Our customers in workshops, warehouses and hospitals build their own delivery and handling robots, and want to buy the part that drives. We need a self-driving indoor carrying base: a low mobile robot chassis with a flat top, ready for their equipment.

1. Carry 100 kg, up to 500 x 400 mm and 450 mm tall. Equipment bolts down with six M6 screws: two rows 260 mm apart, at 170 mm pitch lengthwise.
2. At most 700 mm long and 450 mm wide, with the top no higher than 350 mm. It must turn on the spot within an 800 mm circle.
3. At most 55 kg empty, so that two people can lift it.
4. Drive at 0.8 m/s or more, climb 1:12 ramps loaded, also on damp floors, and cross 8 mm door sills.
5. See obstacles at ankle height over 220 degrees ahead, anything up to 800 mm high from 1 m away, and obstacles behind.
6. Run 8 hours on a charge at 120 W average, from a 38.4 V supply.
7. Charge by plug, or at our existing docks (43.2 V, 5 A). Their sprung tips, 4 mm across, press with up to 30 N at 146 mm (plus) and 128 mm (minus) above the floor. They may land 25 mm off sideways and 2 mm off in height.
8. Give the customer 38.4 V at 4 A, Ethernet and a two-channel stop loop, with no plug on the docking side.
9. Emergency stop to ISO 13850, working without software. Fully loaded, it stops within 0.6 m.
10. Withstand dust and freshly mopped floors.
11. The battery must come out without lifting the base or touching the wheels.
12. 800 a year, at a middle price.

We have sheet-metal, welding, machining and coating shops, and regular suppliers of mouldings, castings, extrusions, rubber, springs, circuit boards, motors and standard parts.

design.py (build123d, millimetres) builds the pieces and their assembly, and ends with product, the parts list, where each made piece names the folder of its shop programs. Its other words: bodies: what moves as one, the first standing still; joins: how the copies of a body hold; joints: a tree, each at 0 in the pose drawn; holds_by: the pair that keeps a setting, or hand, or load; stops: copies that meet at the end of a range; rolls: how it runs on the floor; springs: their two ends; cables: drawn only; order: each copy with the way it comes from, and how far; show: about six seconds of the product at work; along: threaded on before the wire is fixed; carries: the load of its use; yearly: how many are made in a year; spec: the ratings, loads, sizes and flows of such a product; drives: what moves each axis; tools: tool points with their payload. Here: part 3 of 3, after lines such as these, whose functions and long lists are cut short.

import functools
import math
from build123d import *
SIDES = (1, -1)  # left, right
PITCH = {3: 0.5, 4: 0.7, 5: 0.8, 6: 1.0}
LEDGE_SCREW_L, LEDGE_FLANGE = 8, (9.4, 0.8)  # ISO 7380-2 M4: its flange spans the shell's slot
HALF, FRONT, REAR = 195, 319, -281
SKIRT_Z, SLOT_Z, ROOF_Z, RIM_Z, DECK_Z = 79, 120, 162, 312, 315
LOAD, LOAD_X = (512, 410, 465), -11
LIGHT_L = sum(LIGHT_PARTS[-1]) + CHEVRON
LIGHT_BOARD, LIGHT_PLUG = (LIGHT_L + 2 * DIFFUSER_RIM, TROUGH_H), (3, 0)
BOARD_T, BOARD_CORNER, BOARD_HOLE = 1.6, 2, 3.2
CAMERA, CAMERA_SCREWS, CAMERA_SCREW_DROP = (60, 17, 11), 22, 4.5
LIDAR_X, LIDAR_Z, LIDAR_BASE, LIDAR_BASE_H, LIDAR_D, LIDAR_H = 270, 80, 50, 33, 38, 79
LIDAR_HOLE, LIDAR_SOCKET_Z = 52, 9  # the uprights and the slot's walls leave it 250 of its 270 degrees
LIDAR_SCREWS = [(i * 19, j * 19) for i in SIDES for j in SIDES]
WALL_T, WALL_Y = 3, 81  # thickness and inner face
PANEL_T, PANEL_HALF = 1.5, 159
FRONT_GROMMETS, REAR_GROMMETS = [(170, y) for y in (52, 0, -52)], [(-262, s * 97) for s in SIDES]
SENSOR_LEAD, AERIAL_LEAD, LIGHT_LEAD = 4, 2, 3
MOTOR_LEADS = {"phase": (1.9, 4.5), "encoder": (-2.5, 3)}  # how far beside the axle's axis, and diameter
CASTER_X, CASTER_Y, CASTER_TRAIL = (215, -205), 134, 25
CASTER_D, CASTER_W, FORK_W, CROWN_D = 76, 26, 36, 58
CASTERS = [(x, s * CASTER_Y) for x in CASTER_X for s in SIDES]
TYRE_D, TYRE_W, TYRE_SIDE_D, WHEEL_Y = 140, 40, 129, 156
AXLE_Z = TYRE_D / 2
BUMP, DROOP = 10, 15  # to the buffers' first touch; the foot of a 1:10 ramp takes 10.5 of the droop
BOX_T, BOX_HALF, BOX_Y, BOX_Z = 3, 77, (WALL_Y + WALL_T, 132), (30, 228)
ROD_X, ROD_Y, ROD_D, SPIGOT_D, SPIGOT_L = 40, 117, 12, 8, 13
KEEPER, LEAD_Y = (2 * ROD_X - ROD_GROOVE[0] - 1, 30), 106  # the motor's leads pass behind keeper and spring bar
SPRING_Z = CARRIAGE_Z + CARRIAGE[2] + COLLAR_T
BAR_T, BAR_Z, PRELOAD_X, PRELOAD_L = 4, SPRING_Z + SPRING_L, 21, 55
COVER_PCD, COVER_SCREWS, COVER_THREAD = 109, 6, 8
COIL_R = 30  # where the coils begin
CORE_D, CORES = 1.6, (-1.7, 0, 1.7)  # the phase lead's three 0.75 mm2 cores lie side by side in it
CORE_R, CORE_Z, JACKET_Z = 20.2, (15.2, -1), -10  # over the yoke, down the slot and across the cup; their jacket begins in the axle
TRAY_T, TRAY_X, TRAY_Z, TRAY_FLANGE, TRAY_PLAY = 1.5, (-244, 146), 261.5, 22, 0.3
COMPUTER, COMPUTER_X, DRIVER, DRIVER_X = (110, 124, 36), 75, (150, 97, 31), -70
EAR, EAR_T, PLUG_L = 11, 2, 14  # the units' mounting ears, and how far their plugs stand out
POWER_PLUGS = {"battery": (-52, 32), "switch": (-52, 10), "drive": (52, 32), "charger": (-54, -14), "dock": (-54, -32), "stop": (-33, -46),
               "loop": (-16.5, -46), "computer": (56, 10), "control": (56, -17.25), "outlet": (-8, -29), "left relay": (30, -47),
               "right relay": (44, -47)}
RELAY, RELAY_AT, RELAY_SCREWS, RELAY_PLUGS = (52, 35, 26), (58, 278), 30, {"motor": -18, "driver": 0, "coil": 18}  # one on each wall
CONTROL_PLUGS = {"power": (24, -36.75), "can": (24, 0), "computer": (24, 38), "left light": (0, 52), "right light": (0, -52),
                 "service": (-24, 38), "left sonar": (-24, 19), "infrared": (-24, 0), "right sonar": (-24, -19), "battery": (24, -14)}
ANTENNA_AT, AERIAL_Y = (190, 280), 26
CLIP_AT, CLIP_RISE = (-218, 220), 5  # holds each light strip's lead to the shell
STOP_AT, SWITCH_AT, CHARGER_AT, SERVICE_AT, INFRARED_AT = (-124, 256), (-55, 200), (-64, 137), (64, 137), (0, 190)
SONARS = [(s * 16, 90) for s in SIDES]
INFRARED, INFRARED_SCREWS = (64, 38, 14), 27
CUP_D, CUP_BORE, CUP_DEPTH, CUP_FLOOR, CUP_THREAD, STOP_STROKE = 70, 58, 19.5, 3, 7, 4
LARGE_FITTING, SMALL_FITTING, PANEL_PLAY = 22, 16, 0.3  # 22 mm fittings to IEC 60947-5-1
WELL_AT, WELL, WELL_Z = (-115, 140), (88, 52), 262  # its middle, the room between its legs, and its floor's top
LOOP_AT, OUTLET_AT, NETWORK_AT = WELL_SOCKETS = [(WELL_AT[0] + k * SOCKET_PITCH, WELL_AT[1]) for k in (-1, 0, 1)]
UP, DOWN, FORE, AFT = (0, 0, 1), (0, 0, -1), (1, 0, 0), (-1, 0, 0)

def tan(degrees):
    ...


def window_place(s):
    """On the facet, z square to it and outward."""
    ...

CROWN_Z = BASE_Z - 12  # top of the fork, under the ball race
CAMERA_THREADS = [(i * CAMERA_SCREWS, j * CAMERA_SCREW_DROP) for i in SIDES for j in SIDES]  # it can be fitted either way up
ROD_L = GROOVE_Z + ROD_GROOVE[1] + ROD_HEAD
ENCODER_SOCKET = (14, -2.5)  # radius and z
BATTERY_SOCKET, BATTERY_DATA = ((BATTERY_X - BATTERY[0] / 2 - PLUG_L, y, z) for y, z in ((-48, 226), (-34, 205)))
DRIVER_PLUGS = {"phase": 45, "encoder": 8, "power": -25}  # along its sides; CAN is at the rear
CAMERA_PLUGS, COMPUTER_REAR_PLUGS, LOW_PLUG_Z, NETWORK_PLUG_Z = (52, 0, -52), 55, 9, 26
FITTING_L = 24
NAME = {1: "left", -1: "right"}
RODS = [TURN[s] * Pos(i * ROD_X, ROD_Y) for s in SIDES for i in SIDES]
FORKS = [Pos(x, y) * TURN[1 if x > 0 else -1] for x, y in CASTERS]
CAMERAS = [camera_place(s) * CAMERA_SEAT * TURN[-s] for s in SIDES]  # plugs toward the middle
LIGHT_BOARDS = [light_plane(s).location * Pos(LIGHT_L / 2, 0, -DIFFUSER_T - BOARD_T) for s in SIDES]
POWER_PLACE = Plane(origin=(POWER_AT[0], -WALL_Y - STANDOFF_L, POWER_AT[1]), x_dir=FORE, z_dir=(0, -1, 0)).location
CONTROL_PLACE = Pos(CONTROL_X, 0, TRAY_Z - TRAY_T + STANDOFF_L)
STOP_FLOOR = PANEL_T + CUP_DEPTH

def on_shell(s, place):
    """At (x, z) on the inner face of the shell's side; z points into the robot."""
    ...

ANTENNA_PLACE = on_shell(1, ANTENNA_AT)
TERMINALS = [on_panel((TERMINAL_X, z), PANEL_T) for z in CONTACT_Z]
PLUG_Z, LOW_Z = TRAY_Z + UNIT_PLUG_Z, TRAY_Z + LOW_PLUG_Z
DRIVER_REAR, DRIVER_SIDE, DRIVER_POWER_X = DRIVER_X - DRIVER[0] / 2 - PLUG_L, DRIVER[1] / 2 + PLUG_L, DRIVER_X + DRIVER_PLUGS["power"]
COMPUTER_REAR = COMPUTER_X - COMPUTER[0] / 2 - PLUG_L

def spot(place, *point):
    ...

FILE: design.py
def cable(d, *corners, finish="black rubber", body="frame"):
    """A lead along straight runs with bends of 3.2 diameters. A name among the corners says which body carries those that follow."""
    points, bodies = [], []
    for corner in corners:
        if isinstance(corner, str):
            body = corner
        else:
            points.append(Vector(corner))
            bodies.append(body)
    ways = [(b - a).normalized() for a, b in zip(points, points[1:])]
    through = [(bodies[0], points[0], ways[0])]
    for body, point, before, after in zip(bodies[1:], points[1:], ways, ways[1:]):
        reach = 3.2 * d * tan(before.get_angle(after) / 2)
        through += [(body, point - before * reach, before), (body, point + after * reach, after)]
    through.append((bodies[-1], points[-1], ways[-1]))
    through = [a for a, b in zip(through, through[1:]) if (a[1] - b[1]).length > 0.5] + through[-1:]
    return {"d": d, "finish": finish, "through": [[body, [round(v, 2) for v in point], [round(v, 3) for v in way]] for body, point, way in through]}


def power_plug(name, out):
    """The last two corners of a lead that comes down on a socket of the power board from out mm off the wall."""
    x, y, z = spot(POWER_PLACE, *POWER_PLUGS[name], BOARD_T)
    return (x, -WALL_Y - out, z), (x, y, z)


def control_plug(name, z):
    x, y, top = spot(CONTROL_PLACE, *CONTROL_PLUGS[name], BOARD_T)
    return (x, y, z), (x, y, top)


def behind(place, x):
    """The first two corners of a lead from a fitting in the rear panel."""
    return (REAR + FITTING_L, *place), (x, *place)


def below(place, z):
    """The first two corners of a lead from a socket in the well."""
    return (*place, WELL_Z - FITTING_L), (*place, z)


def across_tray(name, x, y, *start):
    """Up beside the well at (x, y), through the rear top windows of both walls, and down to a socket of the power board."""
    over, plug = power_plug(name, 52)
    return *start, (x, y, start[-1][2]), (x, y, 288), (x, 76, 288), (x, 52, 304), (x, -52, 304), (x, -76, 288), (x, over[1], 288), over, plug


def relay_plug(s, name, y):
    """The first two corners of a lead that runs out to y from a phase relay."""
    x, z = RELAY_AT[0] + RELAY_PLUGS[name], RELAY_AT[1]
    return (x, s * (BOX_Y[0] + RELAY[2] + PLUG_L), z), (x, s * y, z)


def driver_plug(s, name, y):
    """The last two corners of a lead that comes in from y to the driver."""
    x = DRIVER_X + DRIVER_PLUGS[name]
    return (x, s * y, PLUG_Z), (x, s * DRIVER_SIDE, PLUG_Z)


def motor_lead(s, name, start, *end, finish):
    """From the wheel's (radius, z) corners in start through the hollow axle, and up the suspension box in a bow that takes its travel."""
    (x, d), back = MOTOR_LEADS[name], BOX_Y[0] + 7.5
    twist = [(x * math.sin(math.radians(a)), WHEEL_Y - 20 - a / 4, AXLE_Z + x * math.cos(math.radians(a))) for a in (0, 45, 90)]
    sprung = [*[(0, WHEEL_Y + z, AXLE_Z + r) for r, z in start], *twist, (x, back, AXLE_Z), (x, back, 104)]
    fixed = [(math.copysign(42, x), back + 2, 146), (x, back + 5, 186), (x, back + 5, 200), (x, LEAD_Y, 218), (x, LEAD_Y, 244)]
    sprung, fixed = ([(u, s * v, w) for u, v, w in run] for run in (sprung, fixed))
    return cable(d, *sprung, "frame", *fixed, *end, finish=finish, body=f"{NAME[s]} carriage")


def phase_core(s, u):
    """From a coil's outer end, through the carrier's slot and the axle's, into the lead's jacket."""
    (over, across), bore = CORE_Z, MOTOR_LEADS["phase"][0]
    run = [(u, over, COIL_R), (u, over, CORE_R), (u, across, CORE_R), (u, across, bore), (0.8 * u, JACKET_Z, bore)]
    return cable(CORE_D, *[(x, s * (WHEEL_Y + z), AXLE_Z + r) for x, z, r in run], finish="orange rubber", body=f"{NAME[s]} carriage")


def motor_leads(s):
    """The phases pass through their relay; the encoder's lead goes straight to the driver."""
    (x, d), (plug, turn) = MOTOR_LEADS["phase"], relay_plug(s, "motor", 148)
    turn_in, socket = driver_plug(s, "encoder", 100)
    from_board = [(r, ENCODER_SOCKET[1]) for r in (-ENCODER_SOCKET[0], MOTOR_LEADS["encoder"][0])]
    return [*[phase_core(s, u) for u in CORES], motor_lead(s, "phase", [(x, JACKET_Z)], (x, *turn[1:]), turn, plug, finish="orange rubber"),
            cable(d, *relay_plug(s, "driver", 158), *driver_plug(s, "phase", 158), finish="orange rubber"),
            motor_lead(s, "encoder", from_board, (*turn_in[:2], 252), turn_in, socket, finish="grey rubber")]


def sensor_lead(y, *start):
    """From under the lip, through a grommet and up the front bulkhead to the computer."""
    x = FRONT_GROMMETS[0][0]
    return cable(SENSOR_LEAD, *start, (x, y, start[-1][2]), (x, y, PLUG_Z), (COMPUTER_X + COMPUTER[0] / 2 + PLUG_L, y, PLUG_Z))


def camera_lead(place, y):
    plug, turn = (spot(place, CAMERA[0] / 2 + out, 0, CAMERA[2] / 2) for out in (PLUG_L / 2, PLUG_L / 2 + 17))
    return sensor_lead(y, plug, turn, (255, math.copysign(44, y), 85), (215, y, 85))


def light_lead(s, place):
    x, y, z = spot(place, LIGHT_PLUG[0] - LIGHT_L / 2, 0, 0)
    over, plug = control_plug(f"{NAME[s]} light", 292)
    clip = [spot(on_shell(s, CLIP_AT), 0, s * along, CLIP_RISE) for along in (-25, 25)]
    return cable(LIGHT_LEAD, (x, y, z), (x, s * 166, z), (x, s * 166, 168), *clip, (over[0], s * 150, 290), (over[0], s * 100, 290), over, plug)


def rear_lead(name, *start):
    """From a fitting in the rear panel up behind the tray to the control board."""
    over, plug = control_plug(name, 296)
    return cable(3, *start, (-254, over[1], 250), (-254, over[1], over[2]), over, plug)


def sonar_lead(s):
    """Under the base plate to a grommet outside the wall, so that the battery's way stays clear."""
    (x, y), (sensor_y, z) = REAR_GROMMETS[0], SONARS[0]
    run = [(REAR + FITTING_L, sensor_y, z), (-236, sensor_y, z), (x, 66, 85), (x, y, 85), (x, y, 205), (-224, 104, 255), (-224, 104, 285),
           (-224, 68, 285), (-220, 48, 301)]
    return cable(SENSOR_LEAD, *[(u, s * v, w) for u, v, w in run], *control_plug(f"{NAME[s]} sonar", 301))


def dock_lead(place, dz, finish):
    x, y, z = spot(place, 14, 0, 2)
    (px, py, pz), plug = power_plug("dock", 42)
    return cable(2.5, (x, y, z), (x, y + 10, z), (-247, y + 10, pz + dz), (-247, py, pz + dz), (px, py, pz + dz), (px, plug[1], pz + dz),
                 finish=finish)


def to_power(d, name, out, *start, finish="black rubber"):
    """Through the right wall's window to a socket of the power board."""
    over, plug = power_plug(name, out)
    return cable(d, *start, (start[-1][0], over[1], over[2]), over, plug, finish=finish)


def from_power(d, name, out, *end, finish="black rubber"):
    over, plug = power_plug(name, out)
    return cable(d, plug, over, *end, finish=finish)


# ---------------------------------------------------------------- product

def copies(name, *numbers):
    return [f"{name}-{k}" for k in numbers]


def first(name, count):
    return copies(name, *range(1, count + 1))


def of_side(k, **counts):
    """The copies of side k (1 left, 2 right), from how many of each piece one side has."""
    return [f"{name.replace('_', ' ')}-{(k - 1) * n + i + 1}" for name, n in counts.items() for i in range(n)]


def put(names, way=None, travel=40, **more):
    return {"put": [names] if isinstance(names, str) else names, **({"from": list(way), "travel": travel} if way else {}), **more}


def made(name, material, finish, **more):
    return {name: {"folder": name.lower().replace(" ", "_"), "material": material, "finish": finish, **more}}


def bought(name, what, finish=None, grams=None, **more):
    return {name: {"bought": what, **({"finish": finish} if finish else {}), **({"grams": grams} if grams else {}), **more}}


def tapped(d, places, depth):
    return [{"male": False, "d": d, "pitch": PITCH[d], "from": [x, y, 0], "to": [x, y, depth]} for x, y in places]


def fine_thread(d, male, length):
    return [{"male": male, "d": d, "pitch": 1, "from": [0, 0, 0], "to": [0, 0, length]}]


def wheel_module(k, out):
    """Builds one hub wheel and its suspension on the bench; the module goes in from below and is held by four screws.

    The phase cores are laid in the carrier's slot once the stator is on, and drawn through the axle.
    The hub is closed over the stator in a guided press. The springs go in slack, and the preload screws come last.
    """
    back, one, bushes = (0, -out[1], 0), lambda name: f"{name}-{k}", of_side(k, Bush=4)
    return [
        {"group": one("hub"), "steps": [put(one("Hub")), put(one("Tyre"), in_place="poured"),
                                        put([one("Hub bearing inner ring"), one("Hub bearing outer ring")], back, 60),
                                        put(one("Magnet ring"), back, 45)]},
        {"group": one("cover"), "steps": [put(one("Hub cover")), put([one("Cover bearing inner ring"), one("Cover bearing outer ring")], out, 15),
                                          put(one("Encoder ring"), out, 10), put(one("O ring"), out, 10)]},
        {"group": one("stator"), "steps": [put(one("Stator carrier")), put(one("Stator pin"), DOWN, 10), put(one("Stator"), back, 30),
                                           put(one("Encoder board"), back, 20)]},
        {"group": one("wheel"), "steps": [put(one("Axle")), put(one("Key"), DOWN, 15), put("@" + one("stator"), out, 50),
                                          put(one("Circlip"), out, 20), put(one("Lead potting"), in_place="poured"), put(one("Shim"), out, 15),
                                          put("@" + one("cover"), back, 50), put("@" + one("hub"), out, 60),
                                          put(of_side(k, Cover_screw=COVER_SCREWS), back, 20), put(one("Potting"), in_place="poured")]},
        {"group": one("slider"), "steps": [put(one("Carriage")), put(bushes[::2], UP, 70), put(bushes[1::2], UP), put("@" + one("wheel"), DOWN, 130),
                                           put(one("Axle clamp"), DOWN, 70), put(of_side(k, Clamp_screw=2), UP, 100),
                                           put(of_side(k, Spring_seat=2), UP), put(of_side(k, Spring=2), UP, 100), put(one("Spring bar"), UP)]},
        {"group": one("module"), "steps": [put(one("Suspension box")), put(of_side(k, Preload_nut=2), path=[[0, 0, -10], [0, 30 * out[1], 0]]),
                                           put(one("Box grommet"), UP, 15), put(of_side(k, Droop_buffer=2, Bump_buffer=2), out),
                                           put("@" + one("slider"), out, 120), put(of_side(k, Guide_rod=2), UP, ROD_L + SPIGOT_L + 2),
                                           put(one("Keeper"), out), put(of_side(k, Lock_nut=2), UP, 15), put(of_side(k, Preload_screw=2), UP, 50)]},
        put("@" + one("module"), DOWN, 240), put(of_side(k, Box_screw=4), out, 110)]


LEFT, RIGHT = (0, 1, 0), (0, -1, 0)
HANDS = ((1, 1), (2, -1))  # copy number and side
CORNERS = ("front left", "front right", "rear left", "rear right")
FRAME_PARTS = ("Left wall-1", "Right wall-1", "Front bulkhead-1", "Rear bulkhead-1")
BLACK, WHITE, ANODISED = "black paint", "white plastic", "black anodised"
CASTER = "swivel plate castor 76 x 26, 100 high, ball race and ball-bearing wheel, 80 kg"
MOTOR = "frameless outrunner motor 36 V 150 W, 10 pole pairs, 3 N m at 5 A, 9 N m at 15 A, 0.6 ohms, with Hall sensors and thermistor"
ENCODER = "incremental magnetic ring encoder 5 V, 4096 counts"
STOP = "emergency stop button 22 mm, latching, twist release, two normally closed contacts with direct opening, 60 V 6 A"
PANES, SIGHT = ([tuple(Plane(place).z_dir) for place in places] for places in (map(window_place, SIDES), CAMERAS))

product = {
    "name": "Six-wheeled mobile robot base, 100 kg",
    "yearly": 800,
    "pieces": {
        **made("Shell", "ABS", WHITE),
        **made("Lip", "ABS", WHITE),
        **made("Light diffuser", "PC", "#b8f0fc plastic"),
        **made("Camera window", "acrylic", "#16181c plastic"),
        **made("Deck", "mild steel S235", "#38383a paint"),
        **made("Hatch", "mild steel S235", "#38383a paint"),
        **made("Socket well", "steel DC01", "zinc steel"),
        **made("Rear panel", "steel DC01", "white paint"),
        **made("Upright", "aluminium 6061-T6", "#9a9a9c paint"),
        **made("Base plate", "mild steel S235", BLACK),
        **made("Left wall", "mild steel S235", BLACK),
        **made("Right wall", "mild steel S235", BLACK),
        **made("Front bulkhead", "steel DC01", BLACK),
        **made("Rear bulkhead", "steel DC01", BLACK),
        **made("Caster rib", "mild steel S235", BLACK),
        **made("Wheel guard", "steel DC01", BLACK),
        **made("Suspension box", "mild steel S235", BLACK),
        **made("Keeper", "steel DC01", "zinc steel"),
        **made("Guide rod", "hardened shaft steel", "blackened steel"),
        **made("Carriage", "aluminium 6061-T6", ANODISED),
        **made("Axle clamp", "aluminium 6061-T6", ANODISED),
        **made("Spring bar", "mild steel S235", "zinc steel"),
        **made("Spring seat", "acetal (POM)", "black plastic"),
        **made("Spring", "spring steel", "blackened steel"),
        **made("Axle", "steel C45", "blackened steel"),
        **made("Stator carrier", "aluminium 6061-T6", "aluminium"),
        **made("Hub", "aluminium 6061-T6", ANODISED),
        **made("Hub cover", "aluminium 6061-T6", ANODISED),
        **made("Tyre", "rubber NR", "black rubber"),
        **made("Lidar bracket", "mild steel S235", BLACK),
        **made("Camera bracket", "steel DC01", BLACK),
        **made("Battery strap", "steel DC01", "zinc steel"),
        **made("Battery pad", "foam", "dark grey foam"),
        **made("Tray", "aluminium 5052-H32", "aluminium"),
        **made("Power board", "FR4", "green plastic"),
        **made("Control board", "FR4", "green plastic"),
        **made("Light board", "FR4", "white plastic"),
        **made("Contact block", "acetal (POM)", "black plastic"),
        **made("Dock contact", "brass C360", "nickel"),
        **made("Stop cup", "aluminium 6061-T6", "#f2c500 paint"),

        **bought("Caster plate", CASTER, BLACK, 150, material="steel"),
        **bought("Caster fork", CASTER, BLACK, 190, material="steel"),
        **bought("Caster wheel", CASTER, "black rubber", 130, material="polyurethane"),
        **bought("Stator", MOTOR, "copper", 740),
        **bought("Magnet ring", MOTOR, "steel", 275),
        **bought("Encoder board", ENCODER, "green plastic", 9),
        **bought("Encoder ring", ENCODER, "dark grey plastic", 5),
        **bought("Hub bearing inner ring", "BEARING 6001"),
        **bought("Hub bearing outer ring", "BEARING 6001"),
        **bought("Cover bearing inner ring", "BEARING 6903"),
        **bought("Cover bearing outer ring", "BEARING 6903"),
        **bought("O ring", "ORING 99x1.5", material="rubber NBR"),
        **bought("Key", "parallel key DIN 6885 A 5 x 5 x 10", "steel", 2, material="steel C45"),
        **bought("Circlip", "circlip DIN 471 16 x 1", "blackened steel", 1, material="spring steel", flexible=True),
        **bought("Shim", "shim ring 12 x 16 x 0.5, from a set in steps of 0.1", "steel", 0.3, material="spring steel"),
        **bought("Potting", "neutral-cure silicone sealant", "black rubber", 1, material="silicone"),
        **bought("Lead potting", "bead of neutral-cure silicone adhesive", "black rubber", 0.2, material="silicone"),
        **bought("Bush", "linear ball bushing LM12UU, 12 x 21 x 30, sealed and greased", "steel", 42, material="steel"),
        **bought("Droop buffer", "self-adhesive rubber buffer ring 12.4 x 24 x 3", "black rubber", 1, material="rubber NR"),
        **bought("Bump buffer", "self-adhesive rubber buffer ring 12.4 x 18 x 8", "black rubber", 1, material="rubber NR"),
        **bought("Floor grommet", "split cable grommet 4 x 16 for 4 mm plate", "black rubber", 2, material="rubber EPDM"),
        **bought("Box grommet", "split cable grommet 20 for two leads and 3 mm plate", "black rubber", 2, material="rubber EPDM"),
        **bought("Top trim", "edge grommet strip for 3 mm plate, 238 long", "black rubber", 3, material="rubber EPDM"),
        **bought("Rear trim", "edge grommet strip for 3 mm plate, 314 long", "black rubber", 4, material="rubber EPDM"),
        **bought("Front trim", "edge grommet strip for 2 mm plate, 350 long", "black rubber", 4, material="rubber EPDM"),
        **bought("Cable clip", "self-adhesive cable clip for 3 mm", "white plastic", 1, material="PA6"),
        **bought("Battery", "lithium iron phosphate battery pack 38.4 V 25 Ah, with protection board (BMS), CAN gauge and thermistor",
                 "#2a62b8 plastic", 9000),
        **bought("Battery rail", "self-adhesive nylon glide strip 350 x 20 x 5.5", "white plastic", 40, material="PA6"),
        **bought("Phase relay", "flange relay, two changeover contacts 30 A, coil 12 V 1.7 W", "black plastic", 86),
        **bought("Computer", "fanless navigation computer 12 V 15 W", "dark grey paint", 520),
        **bought("Motor driver", "two-channel servo driver 24 to 48 V, 2 x 15 A, CAN", "black paint", 430),
        **bought("Lidar", "lidar 905 nm, 25 m, 270 degrees, 12 V 3 W", "#1c1c1e plastic", 190, threads=tapped(3, LIDAR_SCREWS, 7)),
        **bought("Depth camera", "depth camera module 79 x 63 degrees, USB 5 V 2 W", "black plastic", 30,
                 threads=tapped(3, CAMERA_THREADS, 5.5)),
        **bought("Infrared receiver", "infrared dock receiver 12 V 0.1 W", "black plastic", 25,
                 threads=tapped(3, [(i * INFRARED_SCREWS, 0) for i in SIDES], 7)),
        **bought("Antenna", "self-adhesive Wi-Fi antenna", "black plastic", 2),
        **bought("Stop button housing", STOP, "black plastic", 30, threads=fine_thread(LARGE_FITTING, True, 12)),
        **bought("Stop button mushroom", STOP, "red plastic", 10),
        **bought("Main switch", "main switch 22 mm, 60 V DC 25 A", "steel", 35, threads=fine_thread(LARGE_FITTING, True, 12)),
        **bought("Service button", "push button 16 mm, 24 V 1 A", "steel", 12, threads=fine_thread(SMALL_FITTING, True, 12)),
        **bought("Charging socket", "keyed charging socket GX16, three female poles, 60 V 7 A", "steel", 14,
                 threads=fine_thread(SMALL_FITTING, True, 12)),
        **bought("Stop loop socket", "keyed socket GX16, four poles, with its bridging plug, 60 V 5 A", "steel", 32,
                 threads=fine_thread(SMALL_FITTING, True, 12)),
        **bought("Power outlet", "keyed socket GX16, two female poles, 60 V 7 A", "steel", 14, threads=fine_thread(SMALL_FITTING, True, 12)),
        **bought("Network socket", "Ethernet socket M12 D-coded, M16 panel thread", "steel", 14, threads=fine_thread(SMALL_FITTING, True, 12)),
        **bought("Ultrasonic sensor", "ultrasonic range sensor M16, 12 V 0.2 W", "black plastic", 12, threads=fine_thread(SMALL_FITTING, True, 12)),
        **bought("Large panel nut", "panel nut M22 x 1", "steel", 5, threads=fine_thread(LARGE_FITTING, False, 4)),
        **bought("Small panel nut", "panel nut M16 x 1", "steel", 3, threads=fine_thread(SMALL_FITTING, False, 3)),
        **bought("Ring terminal", "ring terminal M4 for 1.5 mm2", "tin", 1, material="copper"),
        **bought("Dummy load", "test load 100 kg", "#e4e4e4 paint", 100000, prop=True),
        # Every machine screw is bought with a nylon locking patch to DIN 267-28
        **bought("Ledge screw", f"flanged button head screw ISO 7380-2 M4 x {LEDGE_SCREW_L}", "blackened steel", 1.5, material="steel",
                 threads=[{"male": True, "d": 4, "pitch": PITCH[4], "from": [0, 0, 0], "to": [0, 0, -LEDGE_SCREW_L]}]),
        **{name: {"bought": size} for name, size in {
            "Caster nut": "CLINCH M6", "Payload nut": "CLINCH M6", "Terminal screw": "ISO7380 M4x6",
            "Deck nut": "CLINCH M5", "Strap nut": "CLINCH M5", "Box nut": "CLINCH M6", "Panel nut": "CLINCH M4", "Tray nut": "CLINCH M4",
            "Unit nut": "CLINCH M3", "Standoff": "STANDOFF M3x10", "Block nut": "ISO4032 M4", "Upright screw": "ISO4762 M5x16",
            "Strap screw": "ISO7380 M5x10", "Board screw": "ISO7380 M3x6", "Unit screw": "ISO7380 M3x6",
            "Camera screw": "ISO7380 M3x6", "Receiver screw": "ISO7380 M3x6", "Cup screw": "ISO7380 M3x6", "Tray screw": "ISO7380 M4x8",
            "Panel screw": "ISO7380 M4x6", "Camera bracket screw": "ISO7380 M4x6", "Lidar bracket screw": "ISO7380 M4x8",
            "Contact screw": "ISO7380 M4x10", "Block screw": "ISO7380 M4x12", "Foot screw": "ISO7380 M4x25",
            "Lip screw": "TAPPING 2.9x13", "Preload nut": "CLINCH M6", "Preload screw": "ISO4017 M6x55", "Lock nut": "ISO4032 M6",
            "Stator pin": "ISO2338 3x6", "Relay screw": "ISO7380 M4x8", "Well nut": "CLINCH M4", "Well screw": "ISO7380 M4x6"}.items()},
        **{name: {"bought": size, "finish": "blackened steel"} for name, size in {
            "Caster screw": "ISO7380 M6x12", "Box screw": "ISO4762 M6x10", "Clamp screw": "ISO4762 M6x50", "Cover screw": "ISO10642 M3x10",
            "Lidar screw": "ISO10642 M3x8", "Deck screw": "ISO10642 M5x10", "Hatch screw": "ISO10642 M4x10"}.items()},
    },
    "bodies": {
        "frame": ["Base plate-1"],
        **{f"{NAME[s]} carriage": of_side(k, Carriage=1, Bush=4, Spring_seat=2, Axle_clamp=1, Clamp_screw=2, Axle=1, Key=1, Stator_carrier=1,
                                          Stator_pin=1, Stator=1, Encoder_board=1, Circlip=1, Shim=1, Potting=1, Lead_potting=1,
                                          Hub_bearing_inner_ring=1, Cover_bearing_inner_ring=1) for k, s in HANDS},
        **{f"{NAME[s]} hub": of_side(k, Hub=1, Tyre=1, Magnet_ring=1, Hub_cover=1, Encoder_ring=1, O_ring=1, Cover_screw=COVER_SCREWS,
                                     Hub_bearing_outer_ring=1, Cover_bearing_outer_ring=1) for k, s in HANDS},
        **{f"{corner} fork": [f"Caster fork-{k}"] for k, corner in enumerate(CORNERS, 1)},
        **{f"{corner} roller": [f"Caster wheel-{k}"] for k, corner in enumerate(CORNERS, 1)},
        "mushroom": ["Stop button mushroom-1"],
    },
    "joins": [
        *[["Base plate-1", part, "weld"] for part in (*FRAME_PARTS, *first("Caster rib", 4), *first("Wheel guard", 2))],
        *[[wall, bulkhead, "weld"] for wall in FRAME_PARTS[:2] for bulkhead in FRAME_PARTS[2:]],  # MIG stitches
        # Self-clinching nuts and standoffs are pressed in until the sheet flows into their undercut
        *[[nut, wall, "press"] for k, wall in enumerate(FRAME_PARTS[:2], 1) for nut in of_side(k, Deck_nut=4, Box_nut=4)],
        *[[nut, "Rear bulkhead-1", "press"] for nut in first("Panel nut", 6)], *[[post, "Right wall-1", "press"] for post in first("Standoff", 4)],
        *[[nut, "Tray-1", "press"] for nut in first("Tray nut", 4) + first("Unit nut", 8) + copies("Standoff", 5, 6, 7, 8)],
        *[[nut, "Base plate-1", "press"] for nut in first("Caster nut", 16) + first("Strap nut", 2)],
        *[[nut, "Deck-1", "press"] for nut in first("Payload nut", 6)], *[[nut, "Socket well-1", "press"] for nut in first("Well nut", 4)],
        *[[f"{name}-{n}", f"Suspension box-{(n + 1) // 2}", how] for n in range(1, 5)
          for name, how in (("Preload nut", "press"), ("Droop buffer", "glue"), ("Bump buffer", "glue"))],
        *[[f"Spring seat-{n}", f"Carriage-{(n + 1) // 2}", "press"] for n in range(1, 5)],
        *[[f"{a}-{k}", f"{b}-{k}", how] for k in (1, 2) for a, b, how in (
            ("Stator carrier", "Axle", "press"), ("Stator", "Stator carrier", "glue"), ("Encoder board", "Stator carrier", "glue"),
            ("Stator pin", "Stator carrier", "press"), ("Magnet ring", "Hub", "glue"), ("Tyre", "Hub", "overmould"),
            ("Encoder ring", "Hub cover", "glue"), ("Hub bearing outer ring", "Hub", "press"), ("Cover bearing outer ring", "Hub cover", "press"),
            ("Potting", "Axle", "glue"), ("Lead potting", "Stator carrier", "glue"), ("Box grommet", "Suspension box", "snap"),
            ("Light board", "Light diffuser", "glue"))],
        *[[f"Light diffuser-{k}", "Shell-1", "glue"] for k in (1, 2)], *[[f"Camera window-{k}", "Lip-1", "glue"] for k in (1, 2)],
        # Antenna, clips, rails, pad and light boards hold by adhesive tape and can be peeled off
        *[[part, "Shell-1", "glue"] for part in ("Antenna-1", *first("Cable clip", 2))],
        *[[f"Battery rail-{k}", part, "glue"] for k, part in enumerate(("Base plate-1", "Base plate-1", *FRAME_PARTS[:2]), 1)],
        ["Battery pad-1", "Battery strap-1", "glue"], ["Dummy load-1", "Deck-1", "rests"],
    ],
    "joints": [
        *[{"name": f"{NAME[s]} suspension", "type": "slide", "on": "frame", "moves": f"{NAME[s]} carriage", "at": [ROD_X, s * ROD_Y, AXLE_Z],
           "axis": UP, "range": [-DROOP, BUMP]} for s in SIDES],  # the droop is for dips in the floor
        *[{"name": f"{NAME[s]} wheel", "type": "hinge", "on": f"{NAME[s]} carriage", "moves": f"{NAME[s]} hub", "at": [0, s * WHEEL_Y, AXLE_Z],
           "axis": LEFT} for s in SIDES],
        *[{"name": f"{corner} swivel", "type": "hinge", "on": "frame", "moves": f"{corner} fork", "at": [x, y, CROWN_Z], "axis": UP}
          for corner, (x, y) in zip(CORNERS, CASTERS)],
        *[{"name": f"{corner} caster", "type": "hinge", "on": f"{corner} fork", "moves": f"{corner} roller",
           "at": spot(place, CASTER_TRAIL, 0, CASTER_D / 2), "axis": LEFT} for corner, place in zip(CORNERS, FORKS)],
        {"name": "stop button", "type": "slide", "on": "frame", "moves": "mushroom", "at": [REAR + STOP_FLOOR, *STOP_AT], "axis": FORE,
         "range": [0, STOP_STROKE], "holds_by": ["Stop button housing-1", "Stop button mushroom-1"]},
    ],
    "stops": [stop for k, s in HANDS for stop in ({"joint": f"{NAME[s]} suspension", "at": -DROOP,
                                                   "between": [f"Carriage-{k}", f"Droop buffer-{2 * k}"]},
                                                  {"joint": f"{NAME[s]} suspension", "at": BUMP,
                                                   "between": [f"Spring seat-{2 * k}", f"Bump buffer-{2 * k}"]})],
    "springs": [{"copy": f"Spring-{n}", "from": [f"{NAME[1 if n < 3 else -1]} carriage", spot(place, 0, 0, SPRING_Z)],
                 "to": ["frame", spot(place, 0, 0, BAR_Z)]} for n, place in enumerate(RODS, 1)],
    # Direct drive: 3 N m a wheel give 86 N of pull, and 146 kg take 72 N at 0.3 m/s2; 9 N m give 257 N for short ramps.
    # The tyres press with 189 N each and pass 265 N on a dry floor, all that the motors give; on a damp one 150 N, enough for 1:12 loaded.
    "drives": [{"joint": f"{NAME[s]} wheel", "by": [f"Stator-{k}", f"Magnet ring-{k}"], "rated": 3, "peak": 9, "speed": 820, "brake": False}
               for k, s in HANDS],
    "tools": [{"on": "Deck-1", "at": [LOAD_X, 0, DECK_Z], "payload_kg": 100}],
    "rolls": {"along": FORE, "wheels": [*[[f"{NAME[s]} wheel", f"Tyre-{k}"] for k, s in HANDS],
                                        *[[f"{corner} caster", f"Caster wheel-{k}"] for k, corner in enumerate(CORNERS, 1)]]},
    "carries": [{"on": ["Deck-1"], "newtons": 981}],
    # Supply rails
    #   38.4 V, 12 A peak: battery, 20 A fuse on the power board, main switch, two DC relays in series, motor driver (2 x 2.5 mm2 leads).
    #   The first relay charges the driver through a PTC, and the second closes once it is charged. The driver's voltage is read back, so
    #   either relay is found welded at the next start. A diode returns braking current past both.
    #   38.4 V, 4 A: from the main switch through a 5 A fuse to the outlet for the buyer's equipment.
    #   43.2 V, 5 A: charging socket, or dock contacts through blocking diodes, then a 7.5 A fuse and the battery. The contacts are dead
    #   off the dock, a flat pack charges too, and their voltage is read. The charger's plug grounds a third pole, which keeps both relays open.
    #   12 V, 4 A: converter on the power board, with a resettable fuse each for the computer, the control board and the stop loop.
    #   3.3 V, 0.1 A: regulator on the control board. 5 V for the encoders comes from the driver;
    #   cameras and lidar are fed through their leads from the computer.
    # Loads and inputs
    #   Each motor: one channel of the driver (15 A peak), by a three-core phase lead through its phase relay; its encoder, Hall sensors
    #   and thermistor by the grey lead beside it. In service the driver brakes, and holds with current.
    #   The stop has two channels, each through one contact of the button and one pair of the buyer's stop loop. One lies in the plus of
    #   all four relays' coils and the other in their minus, so either drops them all, with no delay, and a short between the two trips
    #   their fuse. The controller reads each, and after a stop closes the relays only if it has seen both open.
    #   When a channel opens, or any supply fails, the driver is cut off and the phase relays fall back and short the windings: 245 N for
    #   each m/s, which stops the full load from 1 m/s in 0.45 m. Like others of its kind it has no holding brake: without power it stands
    #   on floors to 1:50, and creeps down 1:20 at 0.2 m/s and 1:10 at 0.5 m/s.
    #   Control board: CAN to the driver and the battery, serial to the computer, outputs for the relays and light strips, inputs for
    #   both stop channels, three voltages, service button and, through dividers, the ultrasonic sensors and infrared receiver. No fans.
    # The motor leads get their plugs once they are through the axle; the plugs pass the box's grommet hole.
        # The power board's plugs latch and are coded: 20 A for battery, switch and drive, 8 A for the others.
        # The rear panel's leads part at coded in-line plugs behind it, and have 100 to spare.
    "cables": [
        *motor_leads(1), *motor_leads(-1),
        cable(3, *relay_plug(1, "coil", 166), (-44, 166, 288), (-44, 76, 288), (-44, 56, 300), (-44, -56, 300), (-44, -76, 288), (-44, -124, 288),
              (-70, -124, 250), (-117, -132, 230), *power_plug("left relay", 51), finish="yellow rubber"),
        cable(3, *relay_plug(-1, "coil", 166), (-50, -166, 278), (-103, -135, 190), *power_plug("right relay", 51), finish="yellow rubber"),
        rear_lead("battery", BATTERY_DATA, (-222, *BATTERY_DATA[1:])),
        cable(4, *across_tray("outlet", -167, 128, *below(OUTLET_AT, 208)), finish="red rubber"),
        cable(4, *across_tray("loop", -175, WELL_AT[1], *below(LOOP_AT, 222)), finish="yellow rubber"),
        cable(4, *below(NETWORK_AT, 222), (-34, WELL_AT[1], 222), (-34, WELL_AT[1], 290), (-34, COMPUTER_REAR_PLUGS, 290),
              (COMPUTER_REAR, COMPUTER_REAR_PLUGS, TRAY_Z + NETWORK_PLUG_Z), finish="blue rubber"),
        to_power(6, "battery", 62, BATTERY_SOCKET, (-240, BATTERY_SOCKET[1], BATTERY_SOCKET[2]), finish="red rubber"),
        to_power(6, "switch", 62, *behind(SWITCH_AT, -237.5), finish="red rubber"),
        to_power(4, "charger", 50, *behind(CHARGER_AT, -239)),
        dock_lead(TERMINALS[0], 2.5, "red rubber"), dock_lead(TERMINALS[1], -2.5, "black rubber"),
        cable(4, (REAR + STOP_FLOOR + FITTING_L, *STOP_AT), (-206, *STOP_AT), (-186, -134, 230), *power_plug("stop", 52), finish="yellow rubber"),
        from_power(6, "drive", 62, (DRIVER_POWER_X, -144, PLUG_Z), (DRIVER_POWER_X, -DRIVER_SIDE, PLUG_Z), finish="red rubber"),
        from_power(4, "computer", 72, (-82, -154, 240), (-82, -110, 274), (-82, -66, 274), (-40, -COMPUTER_REAR_PLUGS, LOW_Z),
                   (COMPUTER_REAR, -COMPUTER_REAR_PLUGS, LOW_Z)),
        from_power(3, "control", 82, (-120, -164, 200), (-190, -160, 288), (-190, -80, 288), (-184, -60, 299), *control_plug("power", 299)),
        cable(3, (DRIVER_REAR, 0, PLUG_Z), *control_plug("can", PLUG_Z), finish="blue rubber"),
        cable(3, (COMPUTER_REAR, COMPUTER_REAR_PLUGS, LOW_Z), (-140, COMPUTER_REAR_PLUGS, LOW_Z), (-162, 50, 296), *control_plug("computer", 296),
              finish="blue rubber"),
        *[light_lead(s, place) for s, place in zip(SIDES, LIGHT_BOARDS)], *[sonar_lead(s) for s in SIDES],
        rear_lead("service", *behind(SERVICE_AT, -244)), rear_lead("infrared", (REAR + PANEL_T + INFRARED[2], *INFRARED_AT), (-254, *INFRARED_AT)),
        *[camera_lead(place, y) for place, y in zip(CAMERAS, CAMERA_PLUGS[::2])],
        sensor_lead(0, (LIDAR_X - LIDAR_BASE / 2 - PLUG_L, 0, LIDAR_Z + LIDAR_SOCKET_Z), (215, 0, LIDAR_Z + LIDAR_SOCKET_Z), (195, 0, 85)),
        cable(AERIAL_LEAD, spot(ANTENNA_PLACE, 0, 0, 4), (ANTENNA_AT[0], AERIAL_Y, PLUG_Z),
              (COMPUTER_X + COMPUTER[0] / 2 + PLUG_L, AERIAL_Y, PLUG_Z), finish="grey rubber"),
    ],
    "order": [
        {"group": "left wall", "steps": [put("Left wall-1"), put(of_side(1, Deck_nut=4), DOWN, 220), put(of_side(1, Box_nut=4), RIGHT, 15)]},
        {"group": "right wall", "steps": [put("Right wall-1"), put(of_side(2, Deck_nut=4), DOWN, 220),
                                          put(of_side(2, Box_nut=4) + first("Standoff", 4), LEFT, 20)]},
        {"group": "rear bulkhead", "steps": [put("Rear bulkhead-1"), put(first("Panel nut", 6), FORE, 10)]},
        {"group": "base", "steps": [put("Base plate-1"), put(first("Caster nut", 16), UP, 15), put(first("Strap nut", 2), DOWN, 15)]},
        put("@base"), put(first("Caster rib", 4), DOWN), put("Front bulkhead-1", UP), put("@left wall", UP, 220), put("@right wall", UP, 220),
        put("@rear bulkhead", AFT), put(first("Wheel guard", 2), UP),
        put(first("Floor grommet", 5), UP, 15), put(first("Upright", 2), UP), put(first("Upright screw", 4), DOWN),
        *[put([f"Caster plate-{k}", f"Caster fork-{k}", f"Caster wheel-{k}"], DOWN) for k in range(1, 5)], put(first("Caster screw", 16), DOWN, 100),
        *wheel_module(1, LEFT), *wheel_module(2, RIGHT),
        put(first("Battery rail", 2), UP, 220), put("Battery rail-3", path=[[0, -20, 0], [0, 0, 150]]),
        put("Battery rail-4", path=[[0, 20, 0], [0, 0, 150]]),
        put("Power board-1", RIGHT, 110), put(first("Board screw", 4), RIGHT, 110),
        {"group": "tray", "steps": [put("Tray-1"), put(copies("Tray nut", 1, 2), RIGHT, 15), put(copies("Tray nut", 3, 4), LEFT, 15),
                                    put(first("Unit nut", 8) + copies("Standoff", 5, 6, 7, 8), DOWN),
                                    put(["Computer-1", "Motor driver-1", "Control board-1"], UP),
                                    put(first("Unit screw", 8) + copies("Board screw", 5, 6, 7, 8), UP, 50)]},
        put("@tray", UP, 80), put(copies("Tray screw", 1, 2), LEFT), put(copies("Tray screw", 3, 4), RIGHT),
        put([*first("Top trim", 2), "Phase relay-1"], LEFT, 30), put([*copies("Top trim", 3, 4), "Rear trim-1", "Phase relay-2"], RIGHT, 30),
        put(of_side(1, Relay_screw=2), LEFT), put(of_side(2, Relay_screw=2), RIGHT),
        put("Front trim-1", FORE, 20),
        {"group": "well", "steps": [put("Socket well-1"), put(first("Well nut", 4), DOWN, 100),
                                    put(["Stop loop socket-1", "Power outlet-1", "Network socket-1"], UP, 80),
                                    put(copies("Small panel nut", 5, 6, 7), DOWN, 50)]},
        put("@well", LEFT, 110), put(first("Well screw", 2), LEFT, 110),
        {"group": "pack", "steps": [put("Battery strap-1"), put("Battery pad-1", DOWN, 160), put("Battery-1", DOWN, 160)]},
        put("@pack", AFT, 450), put(first("Strap screw", 2), UP, 220),

        {"group": "scanner", "steps": [put("Lidar bracket-1"), put("Lidar-1", UP), put(first("Lidar screw", 4), DOWN)]}, put("@scanner", DOWN, 90),
        put(first("Lidar bracket screw", 2), DOWN),
        *[step for k, sight in enumerate(SIGHT, 1) for step in (
            {"group": f"camera-{k}", "steps": [put(f"Camera bracket-{k}"), put(f"Depth camera-{k}", sight),
                                               put(of_side(k, Camera_screw=2), [-v for v in sight])]}, put(f"@camera-{k}", UP))],
        put(first("Camera bracket screw", 4), UP),
        {"group": "contacts", "steps": [put("Contact block-1"), put(first("Dock contact", 2), AFT), put(first("Ring terminal", 2), FORE),
                                        put(first("Contact screw", 4) + first("Terminal screw", 2), FORE)]},
        {"group": "stop", "steps": [put("Stop cup-1"), put(["Stop button housing-1", "Stop button mushroom-1"], AFT, 70),
                                    put("Large panel nut-2", FORE)]},
        {"group": "panel", "steps": [put("Rear panel-1"), put("@contacts", FORE), put(first("Block screw", 2), AFT), put(first("Block nut", 2), FORE),
                                     put("@stop", FORE), put("Infrared receiver-1", FORE),
                                     put(first("Cup screw", 3) + first("Receiver screw", 2), AFT),
                                     put(["Main switch-1", "Service button-1", "Charging socket-1", *first("Ultrasonic sensor", 2)], AFT),
                                     put(["Large panel nut-1", *first("Small panel nut", 4)], FORE)]},
        put("@panel", AFT, 70), put(first("Panel screw", 6), AFT),
        {"group": "lip", "steps": [put("Lip-1"), *[put(f"Camera window-{k}", way) for k, way in enumerate(PANES, 1)]]}, put("@lip", UP, 240),
        put(first("Lip screw", 2), DOWN),
        {"group": "shell", "steps": [put("Shell-1"), put(["Light diffuser-1"], RIGHT), put(["Light diffuser-2"], LEFT),
                                     put(["Light board-1", "Antenna-1", "Cable clip-1"], RIGHT), put(["Light board-2", "Cable clip-2"], LEFT)]},
        put("@shell", UP, 240), put(first("Foot screw", 4) + first("Ledge screw", 4), UP, 220),
        {"group": "deck", "steps": [put("Deck-1"), put(first("Payload nut", 6), DOWN, 15)]}, put("@deck", UP), put(first("Deck screw", 10), UP),
        put("Hatch-1", UP), put(first("Hatch screw", 4), UP), put("Dummy load-1", UP),
    ],
    "show": [
        {"move": {f"{corner} swivel": 180 for corner in CORNERS[:2]}, "seconds": 0.8},
        {"light": True, "move": {"roll": 500}, "seconds": 1.6},
        {"move": {"left suspension": BUMP, "right suspension": BUMP}, "seconds": 0.5},
        {"move": {"left suspension": 0, "right suspension": 0}, "seconds": 0.5},
        {"move": {**{f"{corner} swivel": 0 for corner in CORNERS[:2]}, **{f"{corner} swivel": 180 for corner in CORNERS[2:]}}, "seconds": 0.8},
        {"move": {"roll": 0}, "seconds": 1.6},
        {"move": {"stop button": STOP_STROKE}, "seconds": 0.3},
    ],
    "spec": {"size": [None, LOAD[1], DECK_Z + LOAD[2]], "grams": 46200, "volts": 38.4, "watts": 120, "run_hours": 8},
}
